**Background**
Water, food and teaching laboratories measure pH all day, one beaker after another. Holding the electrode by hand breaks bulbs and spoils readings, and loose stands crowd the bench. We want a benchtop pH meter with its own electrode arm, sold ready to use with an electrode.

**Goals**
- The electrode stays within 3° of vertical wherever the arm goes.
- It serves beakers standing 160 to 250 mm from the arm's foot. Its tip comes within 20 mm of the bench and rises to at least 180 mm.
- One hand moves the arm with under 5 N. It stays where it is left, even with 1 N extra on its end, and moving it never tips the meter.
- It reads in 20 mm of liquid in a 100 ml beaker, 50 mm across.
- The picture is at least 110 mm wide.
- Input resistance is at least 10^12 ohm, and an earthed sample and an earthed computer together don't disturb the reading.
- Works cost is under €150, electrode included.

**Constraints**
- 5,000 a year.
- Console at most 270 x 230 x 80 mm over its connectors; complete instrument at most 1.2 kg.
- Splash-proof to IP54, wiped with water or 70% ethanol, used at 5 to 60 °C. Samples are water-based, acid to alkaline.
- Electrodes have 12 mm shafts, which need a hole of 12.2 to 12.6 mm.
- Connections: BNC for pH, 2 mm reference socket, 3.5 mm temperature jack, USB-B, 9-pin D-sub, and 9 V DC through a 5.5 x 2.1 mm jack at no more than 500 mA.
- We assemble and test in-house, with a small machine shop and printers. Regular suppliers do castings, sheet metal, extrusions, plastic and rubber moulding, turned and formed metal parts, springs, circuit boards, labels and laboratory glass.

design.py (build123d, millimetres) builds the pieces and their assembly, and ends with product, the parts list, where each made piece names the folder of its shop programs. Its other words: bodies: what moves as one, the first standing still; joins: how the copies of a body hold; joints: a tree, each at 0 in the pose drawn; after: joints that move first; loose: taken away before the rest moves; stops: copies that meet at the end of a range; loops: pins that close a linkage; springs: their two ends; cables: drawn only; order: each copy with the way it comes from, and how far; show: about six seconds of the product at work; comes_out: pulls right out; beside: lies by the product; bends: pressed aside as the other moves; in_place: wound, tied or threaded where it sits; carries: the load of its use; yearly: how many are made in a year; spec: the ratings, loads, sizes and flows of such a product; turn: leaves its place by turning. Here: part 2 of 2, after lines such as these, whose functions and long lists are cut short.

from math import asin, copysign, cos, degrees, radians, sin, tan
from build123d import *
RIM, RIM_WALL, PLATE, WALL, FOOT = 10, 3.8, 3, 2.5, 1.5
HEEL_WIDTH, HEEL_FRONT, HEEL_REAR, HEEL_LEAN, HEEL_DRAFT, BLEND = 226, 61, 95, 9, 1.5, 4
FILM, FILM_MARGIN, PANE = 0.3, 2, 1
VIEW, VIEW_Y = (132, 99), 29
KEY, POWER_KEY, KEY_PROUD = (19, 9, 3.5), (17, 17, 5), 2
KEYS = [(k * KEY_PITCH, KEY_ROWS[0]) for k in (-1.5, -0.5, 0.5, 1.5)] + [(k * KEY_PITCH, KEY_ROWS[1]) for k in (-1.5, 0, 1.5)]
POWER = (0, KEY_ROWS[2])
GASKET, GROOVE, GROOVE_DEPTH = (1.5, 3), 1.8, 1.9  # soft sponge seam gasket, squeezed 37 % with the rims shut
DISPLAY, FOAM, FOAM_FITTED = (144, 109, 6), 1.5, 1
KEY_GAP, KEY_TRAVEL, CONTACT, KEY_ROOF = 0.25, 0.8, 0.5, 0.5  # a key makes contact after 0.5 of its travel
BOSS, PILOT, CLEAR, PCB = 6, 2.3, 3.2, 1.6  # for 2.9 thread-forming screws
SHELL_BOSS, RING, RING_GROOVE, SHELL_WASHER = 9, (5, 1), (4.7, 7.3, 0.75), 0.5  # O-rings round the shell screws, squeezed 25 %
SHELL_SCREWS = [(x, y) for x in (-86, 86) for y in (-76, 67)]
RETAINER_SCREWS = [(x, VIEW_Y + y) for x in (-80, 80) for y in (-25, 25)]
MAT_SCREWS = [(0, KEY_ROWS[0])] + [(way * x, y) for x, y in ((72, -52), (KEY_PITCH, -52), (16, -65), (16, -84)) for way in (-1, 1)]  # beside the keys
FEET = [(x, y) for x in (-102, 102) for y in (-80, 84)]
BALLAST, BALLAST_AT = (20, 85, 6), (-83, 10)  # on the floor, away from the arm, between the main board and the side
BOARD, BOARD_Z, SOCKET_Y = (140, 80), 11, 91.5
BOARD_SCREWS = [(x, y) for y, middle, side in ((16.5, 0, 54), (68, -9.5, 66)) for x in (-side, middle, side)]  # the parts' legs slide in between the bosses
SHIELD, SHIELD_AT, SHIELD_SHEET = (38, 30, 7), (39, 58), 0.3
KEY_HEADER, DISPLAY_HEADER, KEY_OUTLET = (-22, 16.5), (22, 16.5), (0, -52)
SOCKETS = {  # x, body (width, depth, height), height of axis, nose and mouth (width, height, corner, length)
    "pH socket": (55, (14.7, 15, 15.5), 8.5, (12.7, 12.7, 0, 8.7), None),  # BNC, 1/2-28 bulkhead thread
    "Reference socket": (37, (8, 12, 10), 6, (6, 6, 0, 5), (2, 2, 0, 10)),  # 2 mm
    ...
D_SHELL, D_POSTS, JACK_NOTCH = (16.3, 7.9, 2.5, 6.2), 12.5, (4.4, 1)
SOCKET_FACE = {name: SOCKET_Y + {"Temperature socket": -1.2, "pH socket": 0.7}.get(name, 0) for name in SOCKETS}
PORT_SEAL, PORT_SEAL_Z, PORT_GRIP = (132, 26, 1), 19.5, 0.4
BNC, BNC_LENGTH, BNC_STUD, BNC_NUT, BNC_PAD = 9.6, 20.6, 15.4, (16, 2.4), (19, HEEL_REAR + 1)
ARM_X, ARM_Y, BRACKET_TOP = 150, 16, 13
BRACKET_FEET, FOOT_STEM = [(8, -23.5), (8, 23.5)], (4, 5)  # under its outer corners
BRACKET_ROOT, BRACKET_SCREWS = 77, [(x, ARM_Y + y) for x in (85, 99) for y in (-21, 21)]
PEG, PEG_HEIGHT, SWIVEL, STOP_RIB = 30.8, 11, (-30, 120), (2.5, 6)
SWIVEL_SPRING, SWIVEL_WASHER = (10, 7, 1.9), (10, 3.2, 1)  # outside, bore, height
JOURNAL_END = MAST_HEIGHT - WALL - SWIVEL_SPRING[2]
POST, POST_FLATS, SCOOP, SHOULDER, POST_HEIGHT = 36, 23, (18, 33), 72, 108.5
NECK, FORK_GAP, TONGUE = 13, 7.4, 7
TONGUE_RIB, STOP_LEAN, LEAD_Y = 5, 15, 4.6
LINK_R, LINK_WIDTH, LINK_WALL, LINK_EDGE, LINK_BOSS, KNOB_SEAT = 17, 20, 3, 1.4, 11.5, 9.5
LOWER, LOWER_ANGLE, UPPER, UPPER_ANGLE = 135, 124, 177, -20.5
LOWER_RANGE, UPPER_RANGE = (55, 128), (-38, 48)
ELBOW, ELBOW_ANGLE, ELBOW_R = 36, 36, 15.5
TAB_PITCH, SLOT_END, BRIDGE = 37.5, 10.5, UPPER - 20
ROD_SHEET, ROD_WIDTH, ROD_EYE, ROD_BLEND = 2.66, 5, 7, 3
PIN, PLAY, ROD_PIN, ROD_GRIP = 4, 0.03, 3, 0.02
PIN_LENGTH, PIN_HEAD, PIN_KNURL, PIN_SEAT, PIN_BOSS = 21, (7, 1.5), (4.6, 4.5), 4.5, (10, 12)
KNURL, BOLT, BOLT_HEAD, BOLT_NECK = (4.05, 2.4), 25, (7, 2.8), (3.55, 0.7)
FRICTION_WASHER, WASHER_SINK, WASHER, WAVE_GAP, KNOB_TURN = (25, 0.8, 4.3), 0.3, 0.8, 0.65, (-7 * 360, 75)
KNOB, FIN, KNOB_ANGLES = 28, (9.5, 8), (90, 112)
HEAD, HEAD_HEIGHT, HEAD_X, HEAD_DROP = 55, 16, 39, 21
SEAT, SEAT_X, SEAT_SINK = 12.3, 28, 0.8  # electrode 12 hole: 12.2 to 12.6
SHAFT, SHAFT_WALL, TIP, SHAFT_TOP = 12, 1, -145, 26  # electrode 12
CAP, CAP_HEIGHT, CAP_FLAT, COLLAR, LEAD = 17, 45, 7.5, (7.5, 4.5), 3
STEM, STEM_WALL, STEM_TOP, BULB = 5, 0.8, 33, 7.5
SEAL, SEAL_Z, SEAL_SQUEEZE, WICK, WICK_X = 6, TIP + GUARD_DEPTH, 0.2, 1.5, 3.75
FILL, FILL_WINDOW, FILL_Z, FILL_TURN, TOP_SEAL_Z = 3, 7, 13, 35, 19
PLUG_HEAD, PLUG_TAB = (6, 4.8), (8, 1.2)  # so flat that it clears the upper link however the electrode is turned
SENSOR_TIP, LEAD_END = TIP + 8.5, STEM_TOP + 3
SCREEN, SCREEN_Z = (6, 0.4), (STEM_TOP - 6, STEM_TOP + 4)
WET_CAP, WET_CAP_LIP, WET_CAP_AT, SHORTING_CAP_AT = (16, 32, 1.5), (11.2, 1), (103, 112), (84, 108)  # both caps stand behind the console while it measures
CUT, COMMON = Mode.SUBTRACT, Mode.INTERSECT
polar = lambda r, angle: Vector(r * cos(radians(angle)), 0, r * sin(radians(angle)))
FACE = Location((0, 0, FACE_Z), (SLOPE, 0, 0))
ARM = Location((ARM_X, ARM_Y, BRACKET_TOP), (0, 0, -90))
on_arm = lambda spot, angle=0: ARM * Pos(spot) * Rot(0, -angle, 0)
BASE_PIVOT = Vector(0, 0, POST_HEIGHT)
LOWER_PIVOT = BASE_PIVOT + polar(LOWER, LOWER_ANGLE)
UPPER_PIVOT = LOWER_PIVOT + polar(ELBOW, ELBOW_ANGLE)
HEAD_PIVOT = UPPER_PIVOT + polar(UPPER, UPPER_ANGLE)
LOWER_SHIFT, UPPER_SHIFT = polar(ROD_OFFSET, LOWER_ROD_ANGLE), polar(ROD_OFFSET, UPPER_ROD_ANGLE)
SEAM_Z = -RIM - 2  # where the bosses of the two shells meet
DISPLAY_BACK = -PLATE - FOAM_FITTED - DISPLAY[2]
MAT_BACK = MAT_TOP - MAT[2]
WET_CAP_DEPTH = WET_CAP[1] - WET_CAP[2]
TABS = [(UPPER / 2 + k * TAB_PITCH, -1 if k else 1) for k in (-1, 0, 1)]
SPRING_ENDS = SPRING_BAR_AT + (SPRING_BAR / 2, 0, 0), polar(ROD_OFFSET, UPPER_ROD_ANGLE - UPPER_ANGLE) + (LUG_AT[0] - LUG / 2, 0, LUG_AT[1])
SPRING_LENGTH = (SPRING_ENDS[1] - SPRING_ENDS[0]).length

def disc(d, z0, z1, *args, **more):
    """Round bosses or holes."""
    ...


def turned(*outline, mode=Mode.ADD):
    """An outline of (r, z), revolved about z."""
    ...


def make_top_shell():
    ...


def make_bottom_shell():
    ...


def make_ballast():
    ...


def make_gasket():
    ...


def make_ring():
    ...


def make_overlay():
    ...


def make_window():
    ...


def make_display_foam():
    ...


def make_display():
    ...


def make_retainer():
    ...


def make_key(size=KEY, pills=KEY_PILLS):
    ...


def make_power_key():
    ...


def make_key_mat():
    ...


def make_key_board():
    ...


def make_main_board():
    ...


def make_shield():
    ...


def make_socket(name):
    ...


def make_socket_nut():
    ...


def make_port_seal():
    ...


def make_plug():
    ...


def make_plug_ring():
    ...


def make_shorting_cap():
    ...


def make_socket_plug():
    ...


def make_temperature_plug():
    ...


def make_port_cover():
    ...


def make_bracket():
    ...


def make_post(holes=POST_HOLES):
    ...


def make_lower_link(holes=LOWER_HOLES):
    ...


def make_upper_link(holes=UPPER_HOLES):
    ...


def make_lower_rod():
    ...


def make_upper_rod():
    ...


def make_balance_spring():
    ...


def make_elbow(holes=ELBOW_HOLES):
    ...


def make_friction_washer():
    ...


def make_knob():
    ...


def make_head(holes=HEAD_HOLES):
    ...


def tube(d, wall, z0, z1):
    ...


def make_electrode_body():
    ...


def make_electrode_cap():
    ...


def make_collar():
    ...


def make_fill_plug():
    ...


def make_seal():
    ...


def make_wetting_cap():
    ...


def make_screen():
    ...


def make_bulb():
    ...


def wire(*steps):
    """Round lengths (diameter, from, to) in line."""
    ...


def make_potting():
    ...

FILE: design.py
def make_cap_potting():
    (low, high), top, outside, inside = SCREEN_Z, CAP_HEIGHT - 5, SCREEN[0] / 2 + 0.02, SCREEN[0] / 2 - SCREEN[1] - 0.02
    with BuildPart() as potting:  # anchors the lead, and fills the screen round its soldered ends
        turned((outside, low), (5.16, low), (4.98, top), (LEAD / 2, top), (LEAD / 2, LEAD_END), (0.27, LEAD_END), (0.27, STEM_TOP), (inside, STEM_TOP), (inside, high), (outside, high))
        disc(0.54, low, LEAD_END, [(WICK_X, 0)], mode=CUT)
        disc(0.84, low, LEAD_END, [(-WICK_X, 0)], mode=CUT)
    return potting.part


def screw(d, length):
    with BuildPart() as part:  # pan head
        turned((0, -length), (0.1 * d, -length), (d / 2, 0.8 * d - length), (d / 2, 0), (0.95 * d, 0), (0.95 * d, 0.48 * d), (0.63 * d, 0.83 * d), (0, 0.83 * d))
    return part.part


def dowel(d, length):
    with BuildPart() as part:
        disc(d, 0, length)
        chamfer(part.edges().filter_by(GeomType.CIRCLE), d / 10)
    return part.part


def make_bolt():
    shank = 2 * KNOB_SEAT
    with BuildPart() as bolt:  # a knurl that keeps it in the link, a ground shank for the elbow, an M4 thread for the knob
        with BuildSketch():
            RegularPolygon(BOLT_HEAD[0] / 2, 6, major_radius=False)
        extrude(amount=BOLT_HEAD[1])
        add(wire((KNURL[0], 0, -KNURL[1]), (PIN - PLAY, 0, -shank), (BOLT_NECK[0], -shank, -BOLT), (PIN, -shank - BOLT_NECK[1], -BOLT)))
    return bolt.part


def make_pivot_pin():
    with BuildPart() as pin:  # its knurl bites into the link's boss; its head sets its depth, and draws it out for repair
        add(wire((PIN_HEAD[0], 0, PIN_HEAD[1]), (PIN_KNURL[0], 0, -PIN_KNURL[1]), (PIN - PLAY, 0, -PIN_LENGTH)))
        chamfer(pin.edges().sort_by(Axis.Z)[0], 0.3)
    return pin.part


def make_foot():
    with BuildPart() as foot:
        turned((0, 0), (0, -FOOT), (5.05, -FOOT), (6, 0))
    return foot.part


def make_bracket_foot():
    with BuildPart() as foot:
        turned((0, -FOOT), (4.2, -FOOT), (5, 0), (FOOT_STEM[0] / 2, 0), (FOOT_STEM[0] / 2, FOOT_STEM[1]), (0, FOOT_STEM[1]))
    return foot.part


def washer(outside, bore, height):
    return tube(outside, (outside - bore) / 2, 0, height)


FLIP, NEAR, FAR = Rot(180, 0, 0), Rot(90, 0, 0), Rot(-90, 0, 0)  # z down; z toward the knobs' side; z away from it
LINKS = [on_arm(LOWER_PIVOT, LOWER_ANGLE + 180), on_arm(UPPER_PIVOT, UPPER_ANGLE)]
KNOB_Y = KNOB_SEAT + WASHER + WAVE_GAP
SEATED = on_arm(HEAD_PIVOT + (SEAT_X, 0, -HEAD_DROP - SEAT_SINK))
ELECTRODE = SEATED * Rot(0, 0, FILL_TURN)
FILL_PORT = ELECTRODE * Pos(0, SHAFT / 2, FILL_Z) * FAR
CAPPED = (SEATED * Pos(polar(LOWER, 90) - polar(LOWER, LOWER_ANGLE)) * Pos(0, 0, TIP - WET_CAP[2])).position  # the wetting cap on the tip, with the lower link upright
PORTS = {name: Pos(x, SOCKET_FACE[name], BOARD_Z + PCB + axis) for name, (x, _, axis, _, _) in SOCKETS.items()}
PH_PLUG = PORTS["pH socket"] * Pos(0, BNC_LENGTH, 0) * FAR * Rot(0, 0, 90)
TEMPERATURE_PLUG = PORTS["Temperature socket"] * Pos(0, SOCKETS["Temperature socket"][3][3], 0) * FAR
SOCKET_PLUG = PORTS["Reference socket"] * Pos(0, SOCKETS["Reference socket"][3][3], 0) * FAR
BALANCE = LINKS[1] * Location(Plane(SPRING_ENDS[0], z_dir=SPRING_ENDS[1] - SPRING_ENDS[0]))
ROD_PINS = [BASE_PIVOT + LOWER_SHIFT, LOWER_PIVOT + LOWER_SHIFT, UPPER_PIVOT + UPPER_SHIFT, HEAD_PIVOT + UPPER_SHIFT]

if __name__ == "__main__":
    key, seal, knob, long_screw, short_screw = make_key(), make_seal(), make_knob(), screw(2.9, 9.5), screw(2.2, 6.5)
    assembly = Compound(children=[
        make_bottom_shell(),  # Bottom shell-1
        Pos(*BALLAST_AT, FOOT + WALL) * make_ballast(),  # Ballast-1
        FACE * make_top_shell(),  # Top shell-1
        FACE * Pos(0, 0, -RIM + GROOVE_DEPTH / 2) * make_gasket(),  # Gasket-1
        FACE * Pos(0, 0, -FILM) * make_overlay(),  # Overlay-1
        FACE * Pos(0, VIEW_Y, -FILM - PANE) * make_window(),  # Window-1
        FACE * Pos(0, VIEW_Y, -PLATE - (FOAM + FOAM_FITTED) / 2) * make_display_foam(),  # Display foam-1
        FACE * Pos(0, VIEW_Y, DISPLAY_BACK) * make_display(),  # Display-1
        FACE * Pos(0, VIEW_Y, DISPLAY_BACK) * make_retainer(),  # Retainer-1
        *[FACE * Pos(spot) * key for spot in KEYS],  # Key
        FACE * Pos(POWER) * make_power_key(),  # Power key-1
        FACE * Pos(0, 0, MAT_BACK) * make_key_mat(),  # Key mat-1
        FACE * Pos(0, 0, MAT_BACK - PCB) * make_key_board(),  # Key board-1
        Pos(0, 0, BOARD_Z) * make_main_board(),  # Main board-1
        Pos(*SHIELD_AT, BOARD_Z + PCB) * make_shield(),  # Shield-1
        PORTS["pH socket"] * make_socket("pH socket"),  # pH socket-1
        PORTS["pH socket"] * Pos(0, BNC_PAD[1] - SOCKET_FACE["pH socket"], 0) * FAR * make_socket_nut(),  # Socket nut-1
        SOCKET_PLUG * make_socket_plug(),  # Socket plug-1
        PORTS["Reference socket"] * make_socket("Reference socket"),  # Reference socket-1
        PORTS["Temperature socket"] * make_socket("Temperature socket"),  # Temperature socket-1
        PORTS["USB socket"] * make_socket("USB socket"),  # USB socket-1
        PORTS["Serial socket"] * make_socket("Serial socket"),  # Serial socket-1
        PORTS["Power socket"] * make_socket("Power socket"),  # Power socket-1
        PORTS["Serial socket"] * Pos(0, SOCKETS["Serial socket"][3][3] + D_SHELL[3], 0) * FAR * Rot(0, 0, 180) * make_port_cover(),  # Port cover-1
        Pos(0, HEEL_REAR - WALL, FOOT) * Rot(90 - HEEL_DRAFT, 0, 0) * Pos(0, PORT_SEAL_Z - FOOT) * make_port_seal(),  # Port seal-1
        *[FACE * Pos(x, y, SEAM_Z + RING_GROOVE[2] / 2) * make_ring() for x, y in SHELL_SCREWS],  # O-ring
        *[FACE * Pos(x, y, SEAM_Z - WALL - SHELL_WASHER) * tube(7, 1.9, 0, SHELL_WASHER) for x, y in SHELL_SCREWS],  # Shell washer
        *[FACE * Pos(x, y, SEAM_Z - WALL - SHELL_WASHER) * FLIP * long_screw for x, y in SHELL_SCREWS],  # Shell screw
        *[FACE * Pos(x, y, DISPLAY_BACK - 2) * FLIP * long_screw for x, y in RETAINER_SCREWS],  # Retainer screw
        *[FACE * Pos(x, y, MAT_BACK - PCB) * FLIP * short_screw for x, y in MAT_SCREWS],  # Key board screw
        *[Pos(x, y, BOARD_Z + PCB) * long_screw for x, y in BOARD_SCREWS],  # Main board screw
        *[Pos(x, y, BRACKET_TOP - WALL) * FLIP * long_screw for x, y in BRACKET_SCREWS],  # Bracket screw
        *[Pos(x, y, FOOT) * make_foot() for x, y in FEET],  # Foot
        *[Pos(ARM_X + x, ARM_Y + y, FOOT) * make_bracket_foot() for x, y in BRACKET_FEET],  # Bracket foot
        Pos(ARM_X, ARM_Y, BRACKET_TOP) * make_bracket(),  # Bracket-1
        ARM * make_post(),  # Post-1
        ARM * Pos(0, 0, JOURNAL_END) * washer(*SWIVEL_SPRING),  # Swivel wave washer-1
        ARM * Pos(0, 0, JOURNAL_END) * FLIP * washer(*SWIVEL_WASHER),  # Swivel washer-1
        ARM * Pos(0, 0, JOURNAL_END - SWIVEL_WASHER[2]) * FLIP * screw(2.9, 13),  # Swivel screw-1
        LINKS[0] * FLIP * make_lower_link(),  # Lower link-1
        LINKS[1] * make_upper_link(),  # Upper link-1
        on_arm(ROD_PINS[0], LOWER_ANGLE) * NEAR * Pos(0, 0, -ROD_SHEET / 2) * make_lower_rod(),  # Lower rod-1
        on_arm(ROD_PINS[2], UPPER_ANGLE) * NEAR * Pos(0, 0, -ROD_SHEET / 2) * make_upper_rod(),  # Upper rod-1
        BALANCE * make_balance_spring(),  # Balance spring-1
        on_arm(LOWER_PIVOT, ELBOW_ANGLE) * make_elbow(),  # Elbow-1
        on_arm(HEAD_PIVOT) * make_head(),  # Head-1
        *[on_arm(spot) * FAR * Pos(0, 0, PIN_BOSS[1]) * make_pivot_pin() for spot in (BASE_PIVOT, HEAD_PIVOT)],  # Pivot pin
        *[on_arm(spot) * FAR * Pos(0, 0, -6) * dowel(ROD_PIN, 12) for spot in ROD_PINS],  # Rod pin
        *[at * way * Pos(0, 0, NECK / 2 - WASHER_SINK) * make_friction_washer() for at in LINKS for way in (NEAR, FAR)],  # Friction washer
        *[at * FAR * Pos(0, 0, KNOB_SEAT) * make_bolt() for at in LINKS],  # Bolt
        *[at * NEAR * Pos(0, 0, KNOB_SEAT) * tube(9, 2.35, 0, WASHER) for at in LINKS],  # Washer
        *[at * NEAR * Pos(0, 0, KNOB_SEAT + WASHER) * tube(9, 2.35, 0, 0.5) for at in LINKS],  # Wave washer
        *[at * NEAR * Pos(0, 0, KNOB_Y) * FLIP * tube(5, 0.5, -5, 0) for at in LINKS],  # Insert
        *[on_arm(spot, angle) * NEAR * Pos(0, 0, KNOB_Y) * knob for spot, angle in zip((LOWER_PIVOT, UPPER_PIVOT), KNOB_ANGLES)],  # Knob
        ELECTRODE * make_electrode_body(),  # Electrode body-1
        ELECTRODE * make_electrode_cap(),  # Electrode cap-1
        ELECTRODE * Pos(0, 0, CAP_HEIGHT) * make_collar(),  # Collar-1
        FILL_PORT * make_fill_plug(),  # Fill plug-1
        *[ELECTRODE * Pos(0, 0, z) * seal for z in (SEAL_Z, TOP_SEAL_Z)],  # Seal
        ELECTRODE * make_bulb(),  # Bulb-1
        ELECTRODE * make_screen(),  # Screen-1
        ELECTRODE * make_potting(),  # Potting-1
        ELECTRODE * make_cap_potting(),  # Cap potting-1
        ELECTRODE * wire((0.5, TIP + 5, LEAD_END)),  # Inner element-1
        ELECTRODE * Pos(-WICK_X, 0) * wire((WICK, SENSOR_TIP, SHAFT_TOP), (0.8, SHAFT_TOP, LEAD_END)),  # Temperature sensor-1
        ELECTRODE * Pos(WICK_X, 0) * wire((0.5, TIP + 40, TOP_SEAL_Z - 1), (WICK, TOP_SEAL_Z - 1, SHAFT_TOP), (0.5, SHAFT_TOP, LEAD_END)),  # Reference element-1
        ELECTRODE * Pos(WICK_X, 0) * wire((WICK, SEAL_Z - 3, SEAL_Z + SEAL + 3)),  # Junction-1
        PH_PLUG * make_plug(),  # pH plug-1
        PH_PLUG * make_plug_ring(),  # Plug ring-1
        TEMPERATURE_PLUG * make_temperature_plug(),  # Temperature plug-1
        Pos(WET_CAP_AT) * make_wetting_cap(),  # Wetting cap-1
        Pos(SHORTING_CAP_AT) * make_shorting_cap(),  # Shorting cap-1
    ])

WHITE, BLUE, ORANGE = "#f2f2f0 plastic", "#1f4f9e plastic", "#f26a12 plastic"
made = lambda name, material, finish: {name: {"folder": name.lower().replace(" ", "_"), "material": material, "finish": finish}}
bought = lambda name, what, **more: {name: {"bought": what, **more}}
copies = lambda name, count: [f"{name}-{k + 1}" for k in range(count)]
spot = lambda place, x=0, y=0, z=0: list((place * Pos(x, y, z)).position)
way = lambda place, x, y, z: list((place * Pos(x, y, z)).position - place.position)
put = lambda what, toward, travel: {"put": [what] if isinstance(what, str) else what, "from": toward, "travel": travel}
hinge = lambda name, on, moves, at, **more: {"name": name, "type": "hinge", "on": on, "moves": moves, "at": spot(ARM, *at), "axis": [-1, 0, 0], **more}
act = lambda name, joint, grip, at, hold, by, *curve: {
    "act": name, "joint": joint, "from": curve[0][0], "to": curve[-1][0], "grip": grip, "at": at, "hold": hold, "by": by, "curve": curve,
    "source": "usual for such plugs" if "bought" in by[0] else "worked"}
OUT, IN = way(FACE, 0, 0, 1), way(FACE, 0, 0, -1)
ABOVE, BELOW, RIGHT, LEFT, REAR, FRONT = [0, 0, 1], [0, 0, -1], [1, 0, 0], [-1, 0, 0], [0, 1, 0], [0, -1, 0]
ALL_KEYS = {**{f"key {k + 1}": copy for k, copy in enumerate(copies("Key", 7))}, "power key": "Power key-1"}
ALL_SOCKETS = [f"{name}-1" for name in SOCKETS]
REACH = [LOWER_ANGLE - LOWER_RANGE[1], LOWER_ANGLE - LOWER_RANGE[0]]
UPRIGHT = {"reach": LOWER_ANGLE - 90}
LIFT = [angle - UPPER_ANGLE for angle in UPPER_RANGE]
HEAD_GRIP = spot(on_arm(HEAD_PIVOT), HEAD_X, 0, -HEAD_DROP - HEAD_HEIGHT / 2)
WAYS = [1.25 * (k - 4.5) for k in range(10)]
KEY_CURVE = [0, 0], [0.25, 2.2], [CONTACT, 1.4], [KEY_TRAVEL, 5]
WET_CAP_TURN = -180
WET_CAP_CURVE = [[CAPPED.Z - pulled, force] for pulled, force in ((0, 0), (0.5, 7), (2, 5), (14, 5), (17, 3), (28, 3), (WET_CAP_DEPTH, 0))]
BNC_THREAD = {"d": SOCKETS["pH socket"][3][0], "pitch": 0.907, "from": [0, 0, 0]}

product = {
    "name": "Benchtop pH meter with electrode arm",
    "yearly": 5000,
    "pieces": {
        **made("Top shell", "ABS", WHITE), **made("Bottom shell", "ABS", BLUE),
        **made("Overlay", "PC", WHITE), **made("Window", "PC", "clear"), **made("Display foam", "foam", "black rubber"),
        **made("Retainer", "ABS", WHITE), **made("Key", "ABS", "#3f74d6 plastic"), **made("Power key", "ABS", ORANGE),
        **made("Key mat", "silicone", "white rubber"), **made("Key board", "FR4", "green plastic"), **made("Main board", "FR4", "green plastic"),
        **made("Shield", "steel DC01", "tin"), **made("Port cover", "silicone", "grey rubber"), **made("Bracket", "PBT-GF30", BLUE),
        **made("Post", "PBT-GF30", WHITE), **made("Lower link", "PBT-GF30", WHITE), **made("Upper link", "PBT-GF30", WHITE), **made("Elbow", "PBT-GF30", WHITE),
        **made("Lower rod", "stainless steel 304", "stainless steel"), **made("Upper rod", "stainless steel 304", "stainless steel"),
        **made("Bolt", "stainless steel 304", "stainless steel"), **made("Pivot pin", "stainless steel 304", "stainless steel"),
        **made("Head", "PBT-GF30", WHITE), **made("Friction washer", "acetal (POM)", WHITE), **made("Knob", "ABS", ORANGE),
        **made("Electrode body", "polysulfone (PSU)", "clear"), **made("Electrode cap", "ABS", WHITE), **made("Collar", "TPE", ORANGE),
        **made("Fill plug", "silicone", WHITE), **made("Seal", "silicone", ORANGE), **made("Wetting cap", "silicone", "clear"),
        **made("Screen", "copper", "copper"), **made("Port seal", "rubber EPDM", "black rubber"), **made("Socket plug", "silicone", "grey rubber"),
        **made("Balance spring", "stainless steel 304", "stainless steel"), **made("Ballast", "stainless steel 304", "stainless steel"),
        **bought("Display", "colour TFT display module 6.4 in 640 x 480, SPI, 5 V 1.2 W", finish="#b9bec4 plastic", grams=190),
        **bought("pH socket", "BNC socket, PTFE insulated, right angle, bulkhead", finish="nickel", grams=12, threads=[{**BNC_THREAD, "male": True, "to": [0, SOCKETS["pH socket"][3][3], 0]}]),
        **bought("Socket nut", "BNC panel nut 1/2-28", finish="nickel", grams=2, threads=[{**BNC_THREAD, "male": False, "to": [0, 0, BNC_NUT[1]]}]),
        **bought("Shorting cap", "BNC shorting cap", finish="nickel", grams=10),
        **bought("Reference socket", "2 mm socket, right angle", finish="black plastic", grams=2),
        **bought("Temperature socket", "3.5 mm jack socket, right angle", finish="black plastic", grams=1),
        **bought("USB socket", "USB-B socket, right angle", finish="nickel", grams=4),
        **bought("Serial socket", "D-sub 9 socket, right angle", finish="nickel", grams=9),
        **bought("Power socket", "DC jack 5.5 x 2.1, 9 V 2 A, right angle", finish="black plastic", grams=2),
        **bought("pH plug", "BNC plug", finish="nickel", grams=6), **bought("Plug ring", "BNC plug", finish="nickel", grams=5),
        **bought("Temperature plug", "3.5 mm jack plug", finish="black plastic", grams=3),
        **bought("Bulb", "pH glass bulb 7.5, lithium glass, blown on a high-resistance lead-glass stem 5 x 0.8", finish="clear", material="glass", grams=5.5),
        **bought("Potting", "non-sagging epoxy paste", finish="black plastic", grams=0.1), **bought("Cap potting", "epoxy potting resin", finish="black plastic", grams=0.9),
        **bought("Inner element", "Ag/AgCl wire 0.5", finish="dark grey paint", grams=0.25),
        **bought("Reference element", "Ag/AgCl wire 0.5 with sealing sleeve", finish="dark grey paint", grams=0.25),
        **bought("Temperature sensor", "Pt1000 sensor in a sealed glass capillary 1.5", finish="clear", grams=0.7),
        **bought("Junction", "fibre junction wick 1.5", finish=WHITE, grams=0.1),
        **bought("Gasket", "soft closed-cell EPDM sponge strip 1.5 x 3, 15 to 25 kPa at 25 %", finish="black rubber", material="foam", grams=0.7),
        **bought("Shell screw", "TAPPING 2.9x9.5"), **bought("Retainer screw", "TAPPING 2.9x9.5"), **bought("Bracket screw", "TAPPING 2.9x9.5"),
        **bought("Key board screw", "TAPPING 2.2x6.5"), **bought("Main board screw", "TAPPING 2.9x9.5"), **bought("Foot", "FOOT 12x1.5"),
        **bought("Bracket foot", "push-in rubber foot 10 x 1.5, stem 4", finish="black rubber", material="rubber", grams=0.2),
        **bought("Swivel screw", "TAPPING 2.9x13"), **bought("Swivel washer", "stainless washer 3.2 x 10 x 1", finish="stainless steel", grams=0.55),
        **bought("Swivel wave washer", "stainless multi-turn wave spring washer 7 x 10, free height 4, 35 N at 1.9", finish="stainless steel", grams=0.2),
        **bought("O-ring", "ORING 5x1"), **bought("Shell washer", "ISO7089 M3"),
        **bought("Rod pin", "hardened stainless dowel pin ISO 8734 3 m6 x 12", finish="stainless steel", material="stainless steel 420", grams=0.65),
        **bought("Washer", "ISO7089 M4"), **bought("Wave washer", "DIN137 M4"), **bought("Insert", "INSERT M4x5")},
    "bodies": {
        "console": ["Bottom shell-1"], **{name: [copy] for name, copy in ALL_KEYS.items()},
        "post": ["Post-1", "Rod pin-1", "Swivel screw-1", "Swivel washer-1", "Swivel wave washer-1"], "elbow": ["Elbow-1", "Rod pin-2", "Rod pin-3"], "head": ["Head-1", "Rod pin-4"],
        "lower link": ["Lower link-1", "Pivot pin-1", "Bolt-1", "Washer-1", "Wave washer-1", "Friction washer-1", "Friction washer-2"],
        "upper link": ["Upper link-1", "Pivot pin-2", "Bolt-2", "Washer-2", "Wave washer-2", "Friction washer-3", "Friction washer-4", "Balance spring-1"],
        "lower rod": ["Lower rod-1"], "upper rod": ["Upper rod-1"],
        "lower knob": ["Knob-1", "Insert-1"], "upper knob": ["Knob-2", "Insert-2"],
        "electrode": ["Electrode body-1", "Electrode cap-1", "Collar-1", "Seal-1", "Seal-2", "Bulb-1", "Screen-1", "Potting-1", "Cap potting-1",
                      "Inner element-1", "Reference element-1", "Temperature sensor-1", "Junction-1"],
        "fill plug": ["Fill plug-1"], "pH plug": ["pH plug-1"], "plug ring": ["Plug ring-1"], "temperature plug": ["Temperature plug-1"], "port cover": ["Port cover-1"],
        "socket plug": ["Socket plug-1"], "wetting cap": ["Wetting cap-1"]},
    "joins": [
        ["Overlay-1", "Top shell-1", "glue"], ["Window-1", "Top shell-1", "glue"], ["Display foam-1", "Top shell-1", "glue"],
        *[[copy, "Main board-1", "solder"] for copy in (*ALL_SOCKETS, "Shield-1")],
        *[[copy, "Bottom shell-1", "glue"] for copy in copies("Foot", 4)], *[[copy, "Bracket-1", "press"] for copy in copies("Bracket foot", 2)], ["Port seal-1", "Bottom shell-1", "glue"], ["Ballast-1", "Bottom shell-1", "glue"],
        ["Pivot pin-1", "Lower link-1", "press"], ["Pivot pin-2", "Upper link-1", "press"], ["Bolt-1", "Lower link-1", "press"], ["Bolt-2", "Upper link-1", "press"],
        *[[pin, fork, "press"] for pin, fork in zip(copies("Rod pin", 4), ("Post-1", "Elbow-1", "Elbow-1", "Head-1"))],  # a light push fit in the plastic; the rods turn on them, greased
        ["Insert-1", "Knob-1", "press"], ["Insert-2", "Knob-2", "press"],  # pressed in hot, so that the plastic flows into their knurls
        ["Electrode body-1", "Electrode cap-1", "glue"], ["Collar-1", "Electrode cap-1", "snap"],
        *[[seal, other, "press"] for seal in copies("Seal", 2) for other in ("Electrode body-1", "Bulb-1", "Temperature sensor-1")],
        ["Junction-1", "Seal-1", "press"], ["Reference element-1", "Seal-2", "press"], ["Screen-1", "Bulb-1", "glue"],
        *[["Potting-1", other, "glue"] for other in ("Bulb-1", "Inner element-1")],
        *[["Cap potting-1", other, "glue"] for other in ("Electrode cap-1", "Screen-1")]],
    "joints": [
        hinge("swivel", "console", "post", (0, 0, 0), axis=ABOVE, range=SWIVEL, holds_by=["Post-1", "Bracket-1"]),
        hinge("reach", "post", "lower link", BASE_PIVOT, axis=RIGHT, range=REACH, holds_by=["Friction washer-1", "Elbow-1"]),
        hinge("elbow level", "lower link", "elbow", LOWER_PIVOT), hinge("lower rod", "post", "lower rod", ROD_PINS[0]),
        # The lowest stop is reached with the lower link upright, or past the bench's edge; elsewhere the electrode's guard meets the bench first
        hinge("lift", "elbow", "upper link", UPPER_PIVOT, range=LIFT, after=UPRIGHT, holds_by=["Friction washer-3", "Elbow-1"]),
        hinge("head level", "upper link", "head", HEAD_PIVOT), hinge("upper rod", "elbow", "upper rod", ROD_PINS[2]),
        hinge("lower knob", "lower link", "lower knob", LOWER_PIVOT, type="screw", axis=RIGHT, pitch=0.7, range=KNOB_TURN, comes_out=True),
        hinge("upper knob", "upper link", "upper knob", UPPER_PIVOT, type="screw", axis=RIGHT, pitch=0.7, range=KNOB_TURN, comes_out=True),
        {"name": "electrode", "type": "slide", "on": "head", "moves": "electrode", "at": spot(ELECTRODE), "axis": ABOVE, "range": [0, 5 - TIP], "loose": True},
        {"name": "fill plug", "type": "slide", "on": "electrode", "moves": "fill plug", "at": spot(FILL_PORT), "axis": way(FILL_PORT, 0, 0, 1), "range": [0, 6], "loose": True},
        {"name": "pH plug", "type": "slide", "on": "console", "moves": "pH plug", "at": spot(PH_PLUG), "axis": REAR, "range": [0, 12], "comes_out": True, "after": {"bayonet": -90}},
        {"name": "bayonet", "type": "hinge", "on": "pH plug", "moves": "plug ring", "at": spot(PH_PLUG), "axis": FRONT, "range": [-90, 0]},
        {"name": "temperature plug", "type": "slide", "on": "console", "moves": "temperature plug", "at": spot(TEMPERATURE_PLUG), "axis": REAR, "range": [0, 16], "loose": True},
        {"name": "port cover", "type": "slide", "on": "console", "moves": "port cover", "at": spot(PORTS["Serial socket"]), "axis": REAR, "range": [0, 8], "loose": True},
        {"name": "socket plug", "type": "slide", "on": "console", "moves": "socket plug", "at": spot(SOCKET_PLUG), "axis": REAR, "range": [0, 6], "loose": True},
        {"name": "wetting cap", "type": "turn-slide", "on": "console", "moves": "wetting cap", "at": list((CAPPED + WET_CAP_AT) / 2), "axis": ABOVE,
         "range": {"turn": [WET_CAP_TURN, 0], "slide": [0, CAPPED.Z]}, "after": {**UPRIGHT, "wetting cap.turn": WET_CAP_TURN}, "loose": True},
        *[{"name": name, "type": "slide", "on": "console", "moves": name, "at": spot(FACE, *at), "axis": IN, "range": [0, KEY_TRAVEL]} for name, at in zip(ALL_KEYS, [*KEYS, POWER])]],
    "loops": [{"between": ["lower rod", "elbow"], "at": spot(ARM, *ROD_PINS[1]), "axis": RIGHT}, {"between": ["upper rod", "head"], "at": spot(ARM, *ROD_PINS[3]), "axis": RIGHT}],
    "stops": [
        *[{"joint": "swivel", "at": end, "between": ["Post-1", "Bracket-1"]} for end in SWIVEL],
        *[{"joint": "reach", "at": end, "between": ["Lower link-1", "Post-1"]} for end in REACH],
        *[{"joint": "lift", "at": end, "between": ["Upper link-1", "Elbow-1"]} for end in LIFT],
        {"joint": "wetting cap.slide", "at": CAPPED.Z, "between": ["Wetting cap-1", "Electrode body-1"]},
        *[{"joint": name, "at": KEY_TRAVEL, "between": [copy, "Key mat-1"]} for name, copy in ALL_KEYS.items()]],
    "bends": [["Fill plug-1", "Electrode body-1"], ["Wetting cap-1", "Electrode body-1"],
              ["Port cover-1", "Serial socket-1"], ["Port cover-1", "USB socket-1"], ["Socket plug-1", "Reference socket-1"]],
    "springs": [{"copy": "Balance spring-1", "from": ["upper link", spot(BALANCE)], "to": ["upper rod", spot(BALANCE, z=SPRING_LENGTH)]}],
    "cables": [
        {"d": LEAD, "finish": "#e4e4e2 plastic", "through": [  # the electrode's lead, in the channels of both links: a screened core and a pair for the sensor, drawn as one
            ["electrode", spot(ELECTRODE, z=LEAD_END), ABOVE], ["electrode", spot(ELECTRODE, z=CAP_HEIGHT + 22), ABOVE],
            ["electrode", spot(SEATED, -26, 0, CAP_HEIGHT + 39), REAR],
            ["upper link", spot(LINKS[1], TABS[2][0] + 6, -2, 12), way(LINKS[1], -1, 0, 0)], ["upper link", spot(LINKS[1], TABS[0][0] - 5, -2, 12), way(LINKS[1], -1, 0, 0)],
            ["elbow", spot(on_arm(UPPER_PIVOT, 85), ELBOW_R + LEAD / 2 + 0.5), way(on_arm(UPPER_PIVOT, 85), 0, 0, 1)],
            ["elbow", spot(on_arm(UPPER_PIVOT, ELBOW_ANGLE), 0, 0, ELBOW_R + LEAD / 2 + 0.5), way(on_arm(UPPER_PIVOT, ELBOW_ANGLE), -1, 0, 0)],
            ["elbow", spot(on_arm(LOWER_PIVOT, ELBOW_ANGLE), 0, 0, ELBOW_R + LEAD / 2 + 0.5), way(on_arm(LOWER_PIVOT, ELBOW_ANGLE), -1, 0, 0)],
            ["elbow", spot(on_arm(LOWER_PIVOT, 200), ELBOW_R + LEAD / 2 + 0.5), way(on_arm(LOWER_PIVOT, 200), 0, 0, 1)],
            *[["lower link", spot(LINKS[0], LOWER / 2 + k * (TAB_PITCH + 2), LEAD_Y, -11), way(LINKS[0], 1, 0, 0)] for k in (-1, 1)],
            ["post", spot(ARM, -23, 4, SHOULDER), BELOW], ["console", [ARM_X + 4, ARM_Y + 26, 30], BELOW], ["console", [ARM_X - 5, 80, LEAD / 2], REAR],
            ["console", [100, 160, LEAD / 2], LEFT], ["pH plug", spot(PH_PLUG, z=26), FRONT]]},
        *[{"d": 0.5, "finish": "#e4e4e2 plastic", "through": [  # tails: reference and screen to the lead's braid, the sensor to its pair
            ["electrode", spot(ELECTRODE, x, y, z), ABOVE], ["electrode", spot(ELECTRODE, x / 3, y / 2, LEAD_END + 3), way(ELECTRODE, -x, -y, 0)]]}
          for x, y, z in ((WICK_X, 0, LEAD_END), (0, (SCREEN[0] - SCREEN[1]) / 2, SCREEN_Z[1]), (-WICK_X, 0, LEAD_END))],
        {"d": 2.5, "finish": "#e4e4e2 plastic", "through": [  # its branch for the temperature sensor
            ["console", [100, 160, LEAD / 2], LEFT], ["console", [55, 160, LEAD / 2], LEFT], ["temperature plug", spot(TEMPERATURE_PLUG, z=22), FRONT]]},
        *[{"d": 1, "finish": "grey rubber", "through": [  # ten wires to the key board, with a loop that lets the lid be laid aside
            ["console", spot(Pos(*KEY_HEADER, BOARD_Z + PCB), x), ABOVE], *[["console", [KEY_HEADER[0] + x, *at], to] for at, to in (((32, 23), REAR), ((45, 29), ABOVE), ((32, 35), FRONT))],
            ["console", [KEY_OUTLET[0] + x, -36, 12], FRONT], ["console", spot(FACE * Pos(*KEY_OUTLET, MAT_BACK - PCB), x), OUT]]} for x in WAYS],
        *[{"d": 1, "finish": "grey rubber", "through": [  # ten wires to the display, with such a loop
            ["console", spot(Pos(*DISPLAY_HEADER, BOARD_Z + PCB), x), ABOVE],
            *[["console", [DISPLAY_HEADER[0] + x, *at], to] for at, to in (((9, 20), FRONT), ((-16, 10), FRONT), ((-24, 17), ABOVE), ((-14, 24), REAR), ((20, 30), REAR))],
            ["console", spot(FACE, DISPLAY_HEADER[0] + x, VIEW_Y, DISPLAY_BACK), OUT]]} for x in WAYS]],
    "order": [
        {"group": "lid", "steps": [
            {"put": ["Top shell-1"]}, put("Window-1", OUT, 10), put("Overlay-1", OUT, 10), put("Display foam-1", IN, 20), put("Display-1", IN, 20),
            put("Retainer-1", IN, 20), put(copies("Retainer screw", 4), IN, 20), put("Key mat-1", IN, 20),
            put("Key board-1", IN, 20), put(copies("Key board screw", 9), IN, 20), put(list(ALL_KEYS.values()), OUT, 10), put(["Gasket-1", *copies("O-ring", 4)], IN, 20)]},
        {"group": "board", "steps": [{"put": ["Main board-1"]}, put([*ALL_SOCKETS, "Shield-1"], ABOVE, 20)]},
        {"group": "lower knob", "steps": [{"put": ["Knob-1"]}, put("Insert-1", RIGHT, 10)]},
        {"group": "upper knob", "steps": [{"put": ["Knob-2"]}, put("Insert-2", RIGHT, 10)]},

        {"group": "arm", "steps": [
            {"put": ["Post-1"]}, put("Lower rod-1", ABOVE, 40), put("Rod pin-1", RIGHT, 25), put("Elbow-1", way(LINKS[0], -1, 0, 0), 40), put("Rod pin-2", RIGHT, 25),
            put("Friction washer-1", LEFT, 10), put("Friction washer-2", RIGHT, 10), put("Lower link-1", way(LINKS[0], 0, 0, 1), 90),
            put("Pivot pin-1", RIGHT, 30), put("Bolt-1", RIGHT, 35), put("Washer-1", LEFT, 15), put("Wave washer-1", LEFT, 15), put("@lower knob", LEFT, 15),
            put("Upper rod-1", way(LINKS[1], 1, 0, 0), 40), put("Rod pin-3", RIGHT, 25), put("Friction washer-3", LEFT, 10), put("Friction washer-4", RIGHT, 10),
            put("Upper link-1", way(LINKS[1], 1, 0, 0), 220), put("Bolt-2", RIGHT, 35), put("Washer-2", LEFT, 15), put("Wave washer-2", LEFT, 15), put("@upper knob", LEFT, 15),
            put("Head-1", way(LINKS[1], 1, 0, 0), 50), put("Rod pin-4", RIGHT, 25), put("Pivot pin-2", RIGHT, 30), put("Balance spring-1", way(LINKS[1], 0, 0, 1), 30)]},
        # Each seal is set from its own end of the body by a depth mandrel, and the wetted stem slides through it. The stem is filled with buffer before it is potted,
        # the lead is soldered on before the screen slides down over the joint, and the body is filled with KCl before its plug; liquids and cables are no pieces
        {"group": "electrode", "steps": [
            {"put": ["Electrode body-1"]}, put("Seal-1", BELOW, 25), put("Junction-1", BELOW, 30), put("Bulb-1", BELOW, 185), put("Seal-2", ABOVE, 20),
            put("Temperature sensor-1", ABOVE, 185), put("Reference element-1", ABOVE, 150), put("Inner element-1", ABOVE, 185), {"put": ["Potting-1"], "in_place": "poured"},
            put("Screen-1", ABOVE, 15), put("Electrode cap-1", ABOVE, 45), {"put": ["Cap potting-1"], "in_place": "poured"},
            put("Collar-1", ABOVE, 10), put("Fill plug-1", way(FILL_PORT, 0, 0, 1), 10)]},
        {"put": ["Bottom shell-1"]}, put("Ballast-1", ABOVE, 70), {"put": ["Port seal-1"], "path": [[0, -35, 0], [0, 0, 70]]},
        {"put": ["@board"], "path": [[0, -24, 0], [0, 0, 70]]}, put("Socket nut-1", REAR, 25), put(copies("Main board screw", 6), ABOVE, 70),
        put("@lid", OUT, 40), put(copies("Shell washer", 4), IN, 60), put(copies("Shell screw", 4), IN, 60), put("Bracket-1", BELOW, 40), put(copies("Bracket screw", 4), BELOW, 25),
        put([*copies("Foot", 4), *copies("Bracket foot", 2)], BELOW, 10), put(["Port cover-1", "Socket plug-1"], REAR, 15), put("@arm", ABOVE, 80),
        put("Swivel wave washer-1", BELOW, 90), put("Swivel washer-1", BELOW, 90), put("Swivel screw-1", BELOW, 100), put("@electrode", ABOVE, 160),
        {"put": ["pH plug-1", "Plug ring-1"], "turn": {"at": spot(PH_PLUG), "axis": REAR, "angle": 90}, "from": REAR, "travel": 20}, put("Temperature plug-1", REAR, 20),
        put(["Wetting cap-1", "Shorting cap-1"], ABOVE, 80)],
    "show": [
        {"move": {"power key": KEY_TRAVEL}, "seconds": 0.3}, {"move": {"power key": 0}, "seconds": 0.3}, {"move": {"lift": 45}, "seconds": 1.3},
        {"move": {"swivel": 45, "reach": 35}, "seconds": 1.3}, {"move": {"lift": -14}, "seconds": 1.3},
        {"move": {"key 6": KEY_TRAVEL}, "seconds": 0.3}, {"move": {"key 6": 0}, "seconds": 0.3}, {"move": {"lift": 20}, "seconds": 0.7}, {"move": {"swivel": 0, "reach": 0, "lift": 0}, "seconds": 1}],
    "beside": ["Wetting cap-1", "Shorting cap-1"],
    "carries": [{"on": ["Head-1"], "newtons": 1}],
    "spec": {
        "grams": 1140, "volts": 9, "watts": 2, "ip": 54,  # from a plug-in adapter; splash-proof with the ports plugged
        "range_c": [5, 60], "meets": ["water"],  # buffers and samples in water, acid to alkaline
        "mates": [["Head-1", "electrode 12 hole"], ["Electrode body-1", "electrode 12"]],
        "wetted": ["Electrode body-1", "Bulb-1", "Temperature sensor-1", "Seal-1", "Junction-1"],
        "acts": [
            # The cap comes off first, as it doesn't pass the head's seat. Its lip sets the force; the slight suction until the notches vent is left out
            act("pull off wetting cap", "wetting cap.slide", "Wetting cap-1", [*WET_CAP_AT, WET_CAP[1] / 2], "Electrode cap-1", [["Wetting cap-1", "Electrode body-1"]], *WET_CAP_CURVE),
            act("fit electrode", "electrode", "Electrode cap-1", spot(ELECTRODE, z=CAP_HEIGHT / 2), "Head-1", [["Electrode body-1", "Head-1"]], [-TIP, -0.2], [0, -0.2]),
            act("plug in electrode", "pH plug", "Plug ring-1", spot(PH_PLUG), "Bottom shell-1", ["bought contact springs"], [12, 0], [5, 1], [3, 8], [0, 6]),
            act("lock bayonet", "bayonet", "Plug ring-1", spot(PH_PLUG), "Bottom shell-1", ["bought latch"], [-90, 10], [-15, 80], [-5, 30], [0, 100]),
            act("plug in sensor", "temperature plug", "Temperature plug-1", spot(TEMPERATURE_PLUG, 3.5, 0, 10), "Bottom shell-1", ["bought contact springs"], [16, 0], [5, 1], [2, 8], [0, 3]),
            act("open fill hole", "fill plug", "Fill plug-1", spot(FILL_PORT, 0, PLUG_TAB[0], PLUG_HEAD[1]), "Electrode cap-1", [["Fill plug-1", "Electrode body-1"]], [0, 0], [0.3, 4], [3, 0.5], [6, 0]),
            act("key press", "key 6", "Key-6", spot(FACE, *KEYS[5], KEY_PROUD), "Bottom shell-1", [["Key mat-1", "Key-6"], "buckling of the boot's web"], *KEY_CURVE),
            # As set, the upper knob holds 230 N mm, the lower 300 and the swivel 240; the balance spring takes 160 of the upper link's 190
            act("set friction", "upper knob", "Knob-2", spot(LINKS[1] * NEAR, z=KNOB_Y + FIN[1] / 2), "Upper link-1", ["Wave washer-2", ["Knob-2", "Wave washer-2"]], [-90, 10], [0, 75], [KNOB_TURN[1], 350]),
            act("swing arm", "swivel", "Head-1", HEAD_GRIP, "Bottom shell-1", ["Swivel wave washer-1", ["Post-1", "Bracket-1"]], [0, 1.5], [90, 1.5]),
            act("reach out", "reach", "Head-1", HEAD_GRIP, "Bottom shell-1", [["Friction washer-1", "Elbow-1"], ["Friction washer-2", "Elbow-1"]], [0, 3.5], [50, 1.6]),
            act("raise electrode", "lift", "Head-1", HEAD_GRIP, "Bottom shell-1", ["Balance spring-1", ["Friction washer-3", "Elbow-1"], ["Friction washer-4", "Elbow-1"]], [0, 1.5], [60, 1.6]),
            act("uncover data ports", "port cover", "Port cover-1", spot(PORTS["Serial socket"], 0, 13, 1.4), "Bottom shell-1", [["Port cover-1", "Serial socket-1"], ["Port cover-1", "USB socket-1"]], [0, 0], [0.3, 16], [2, 0.5], [8, 0])]},
}
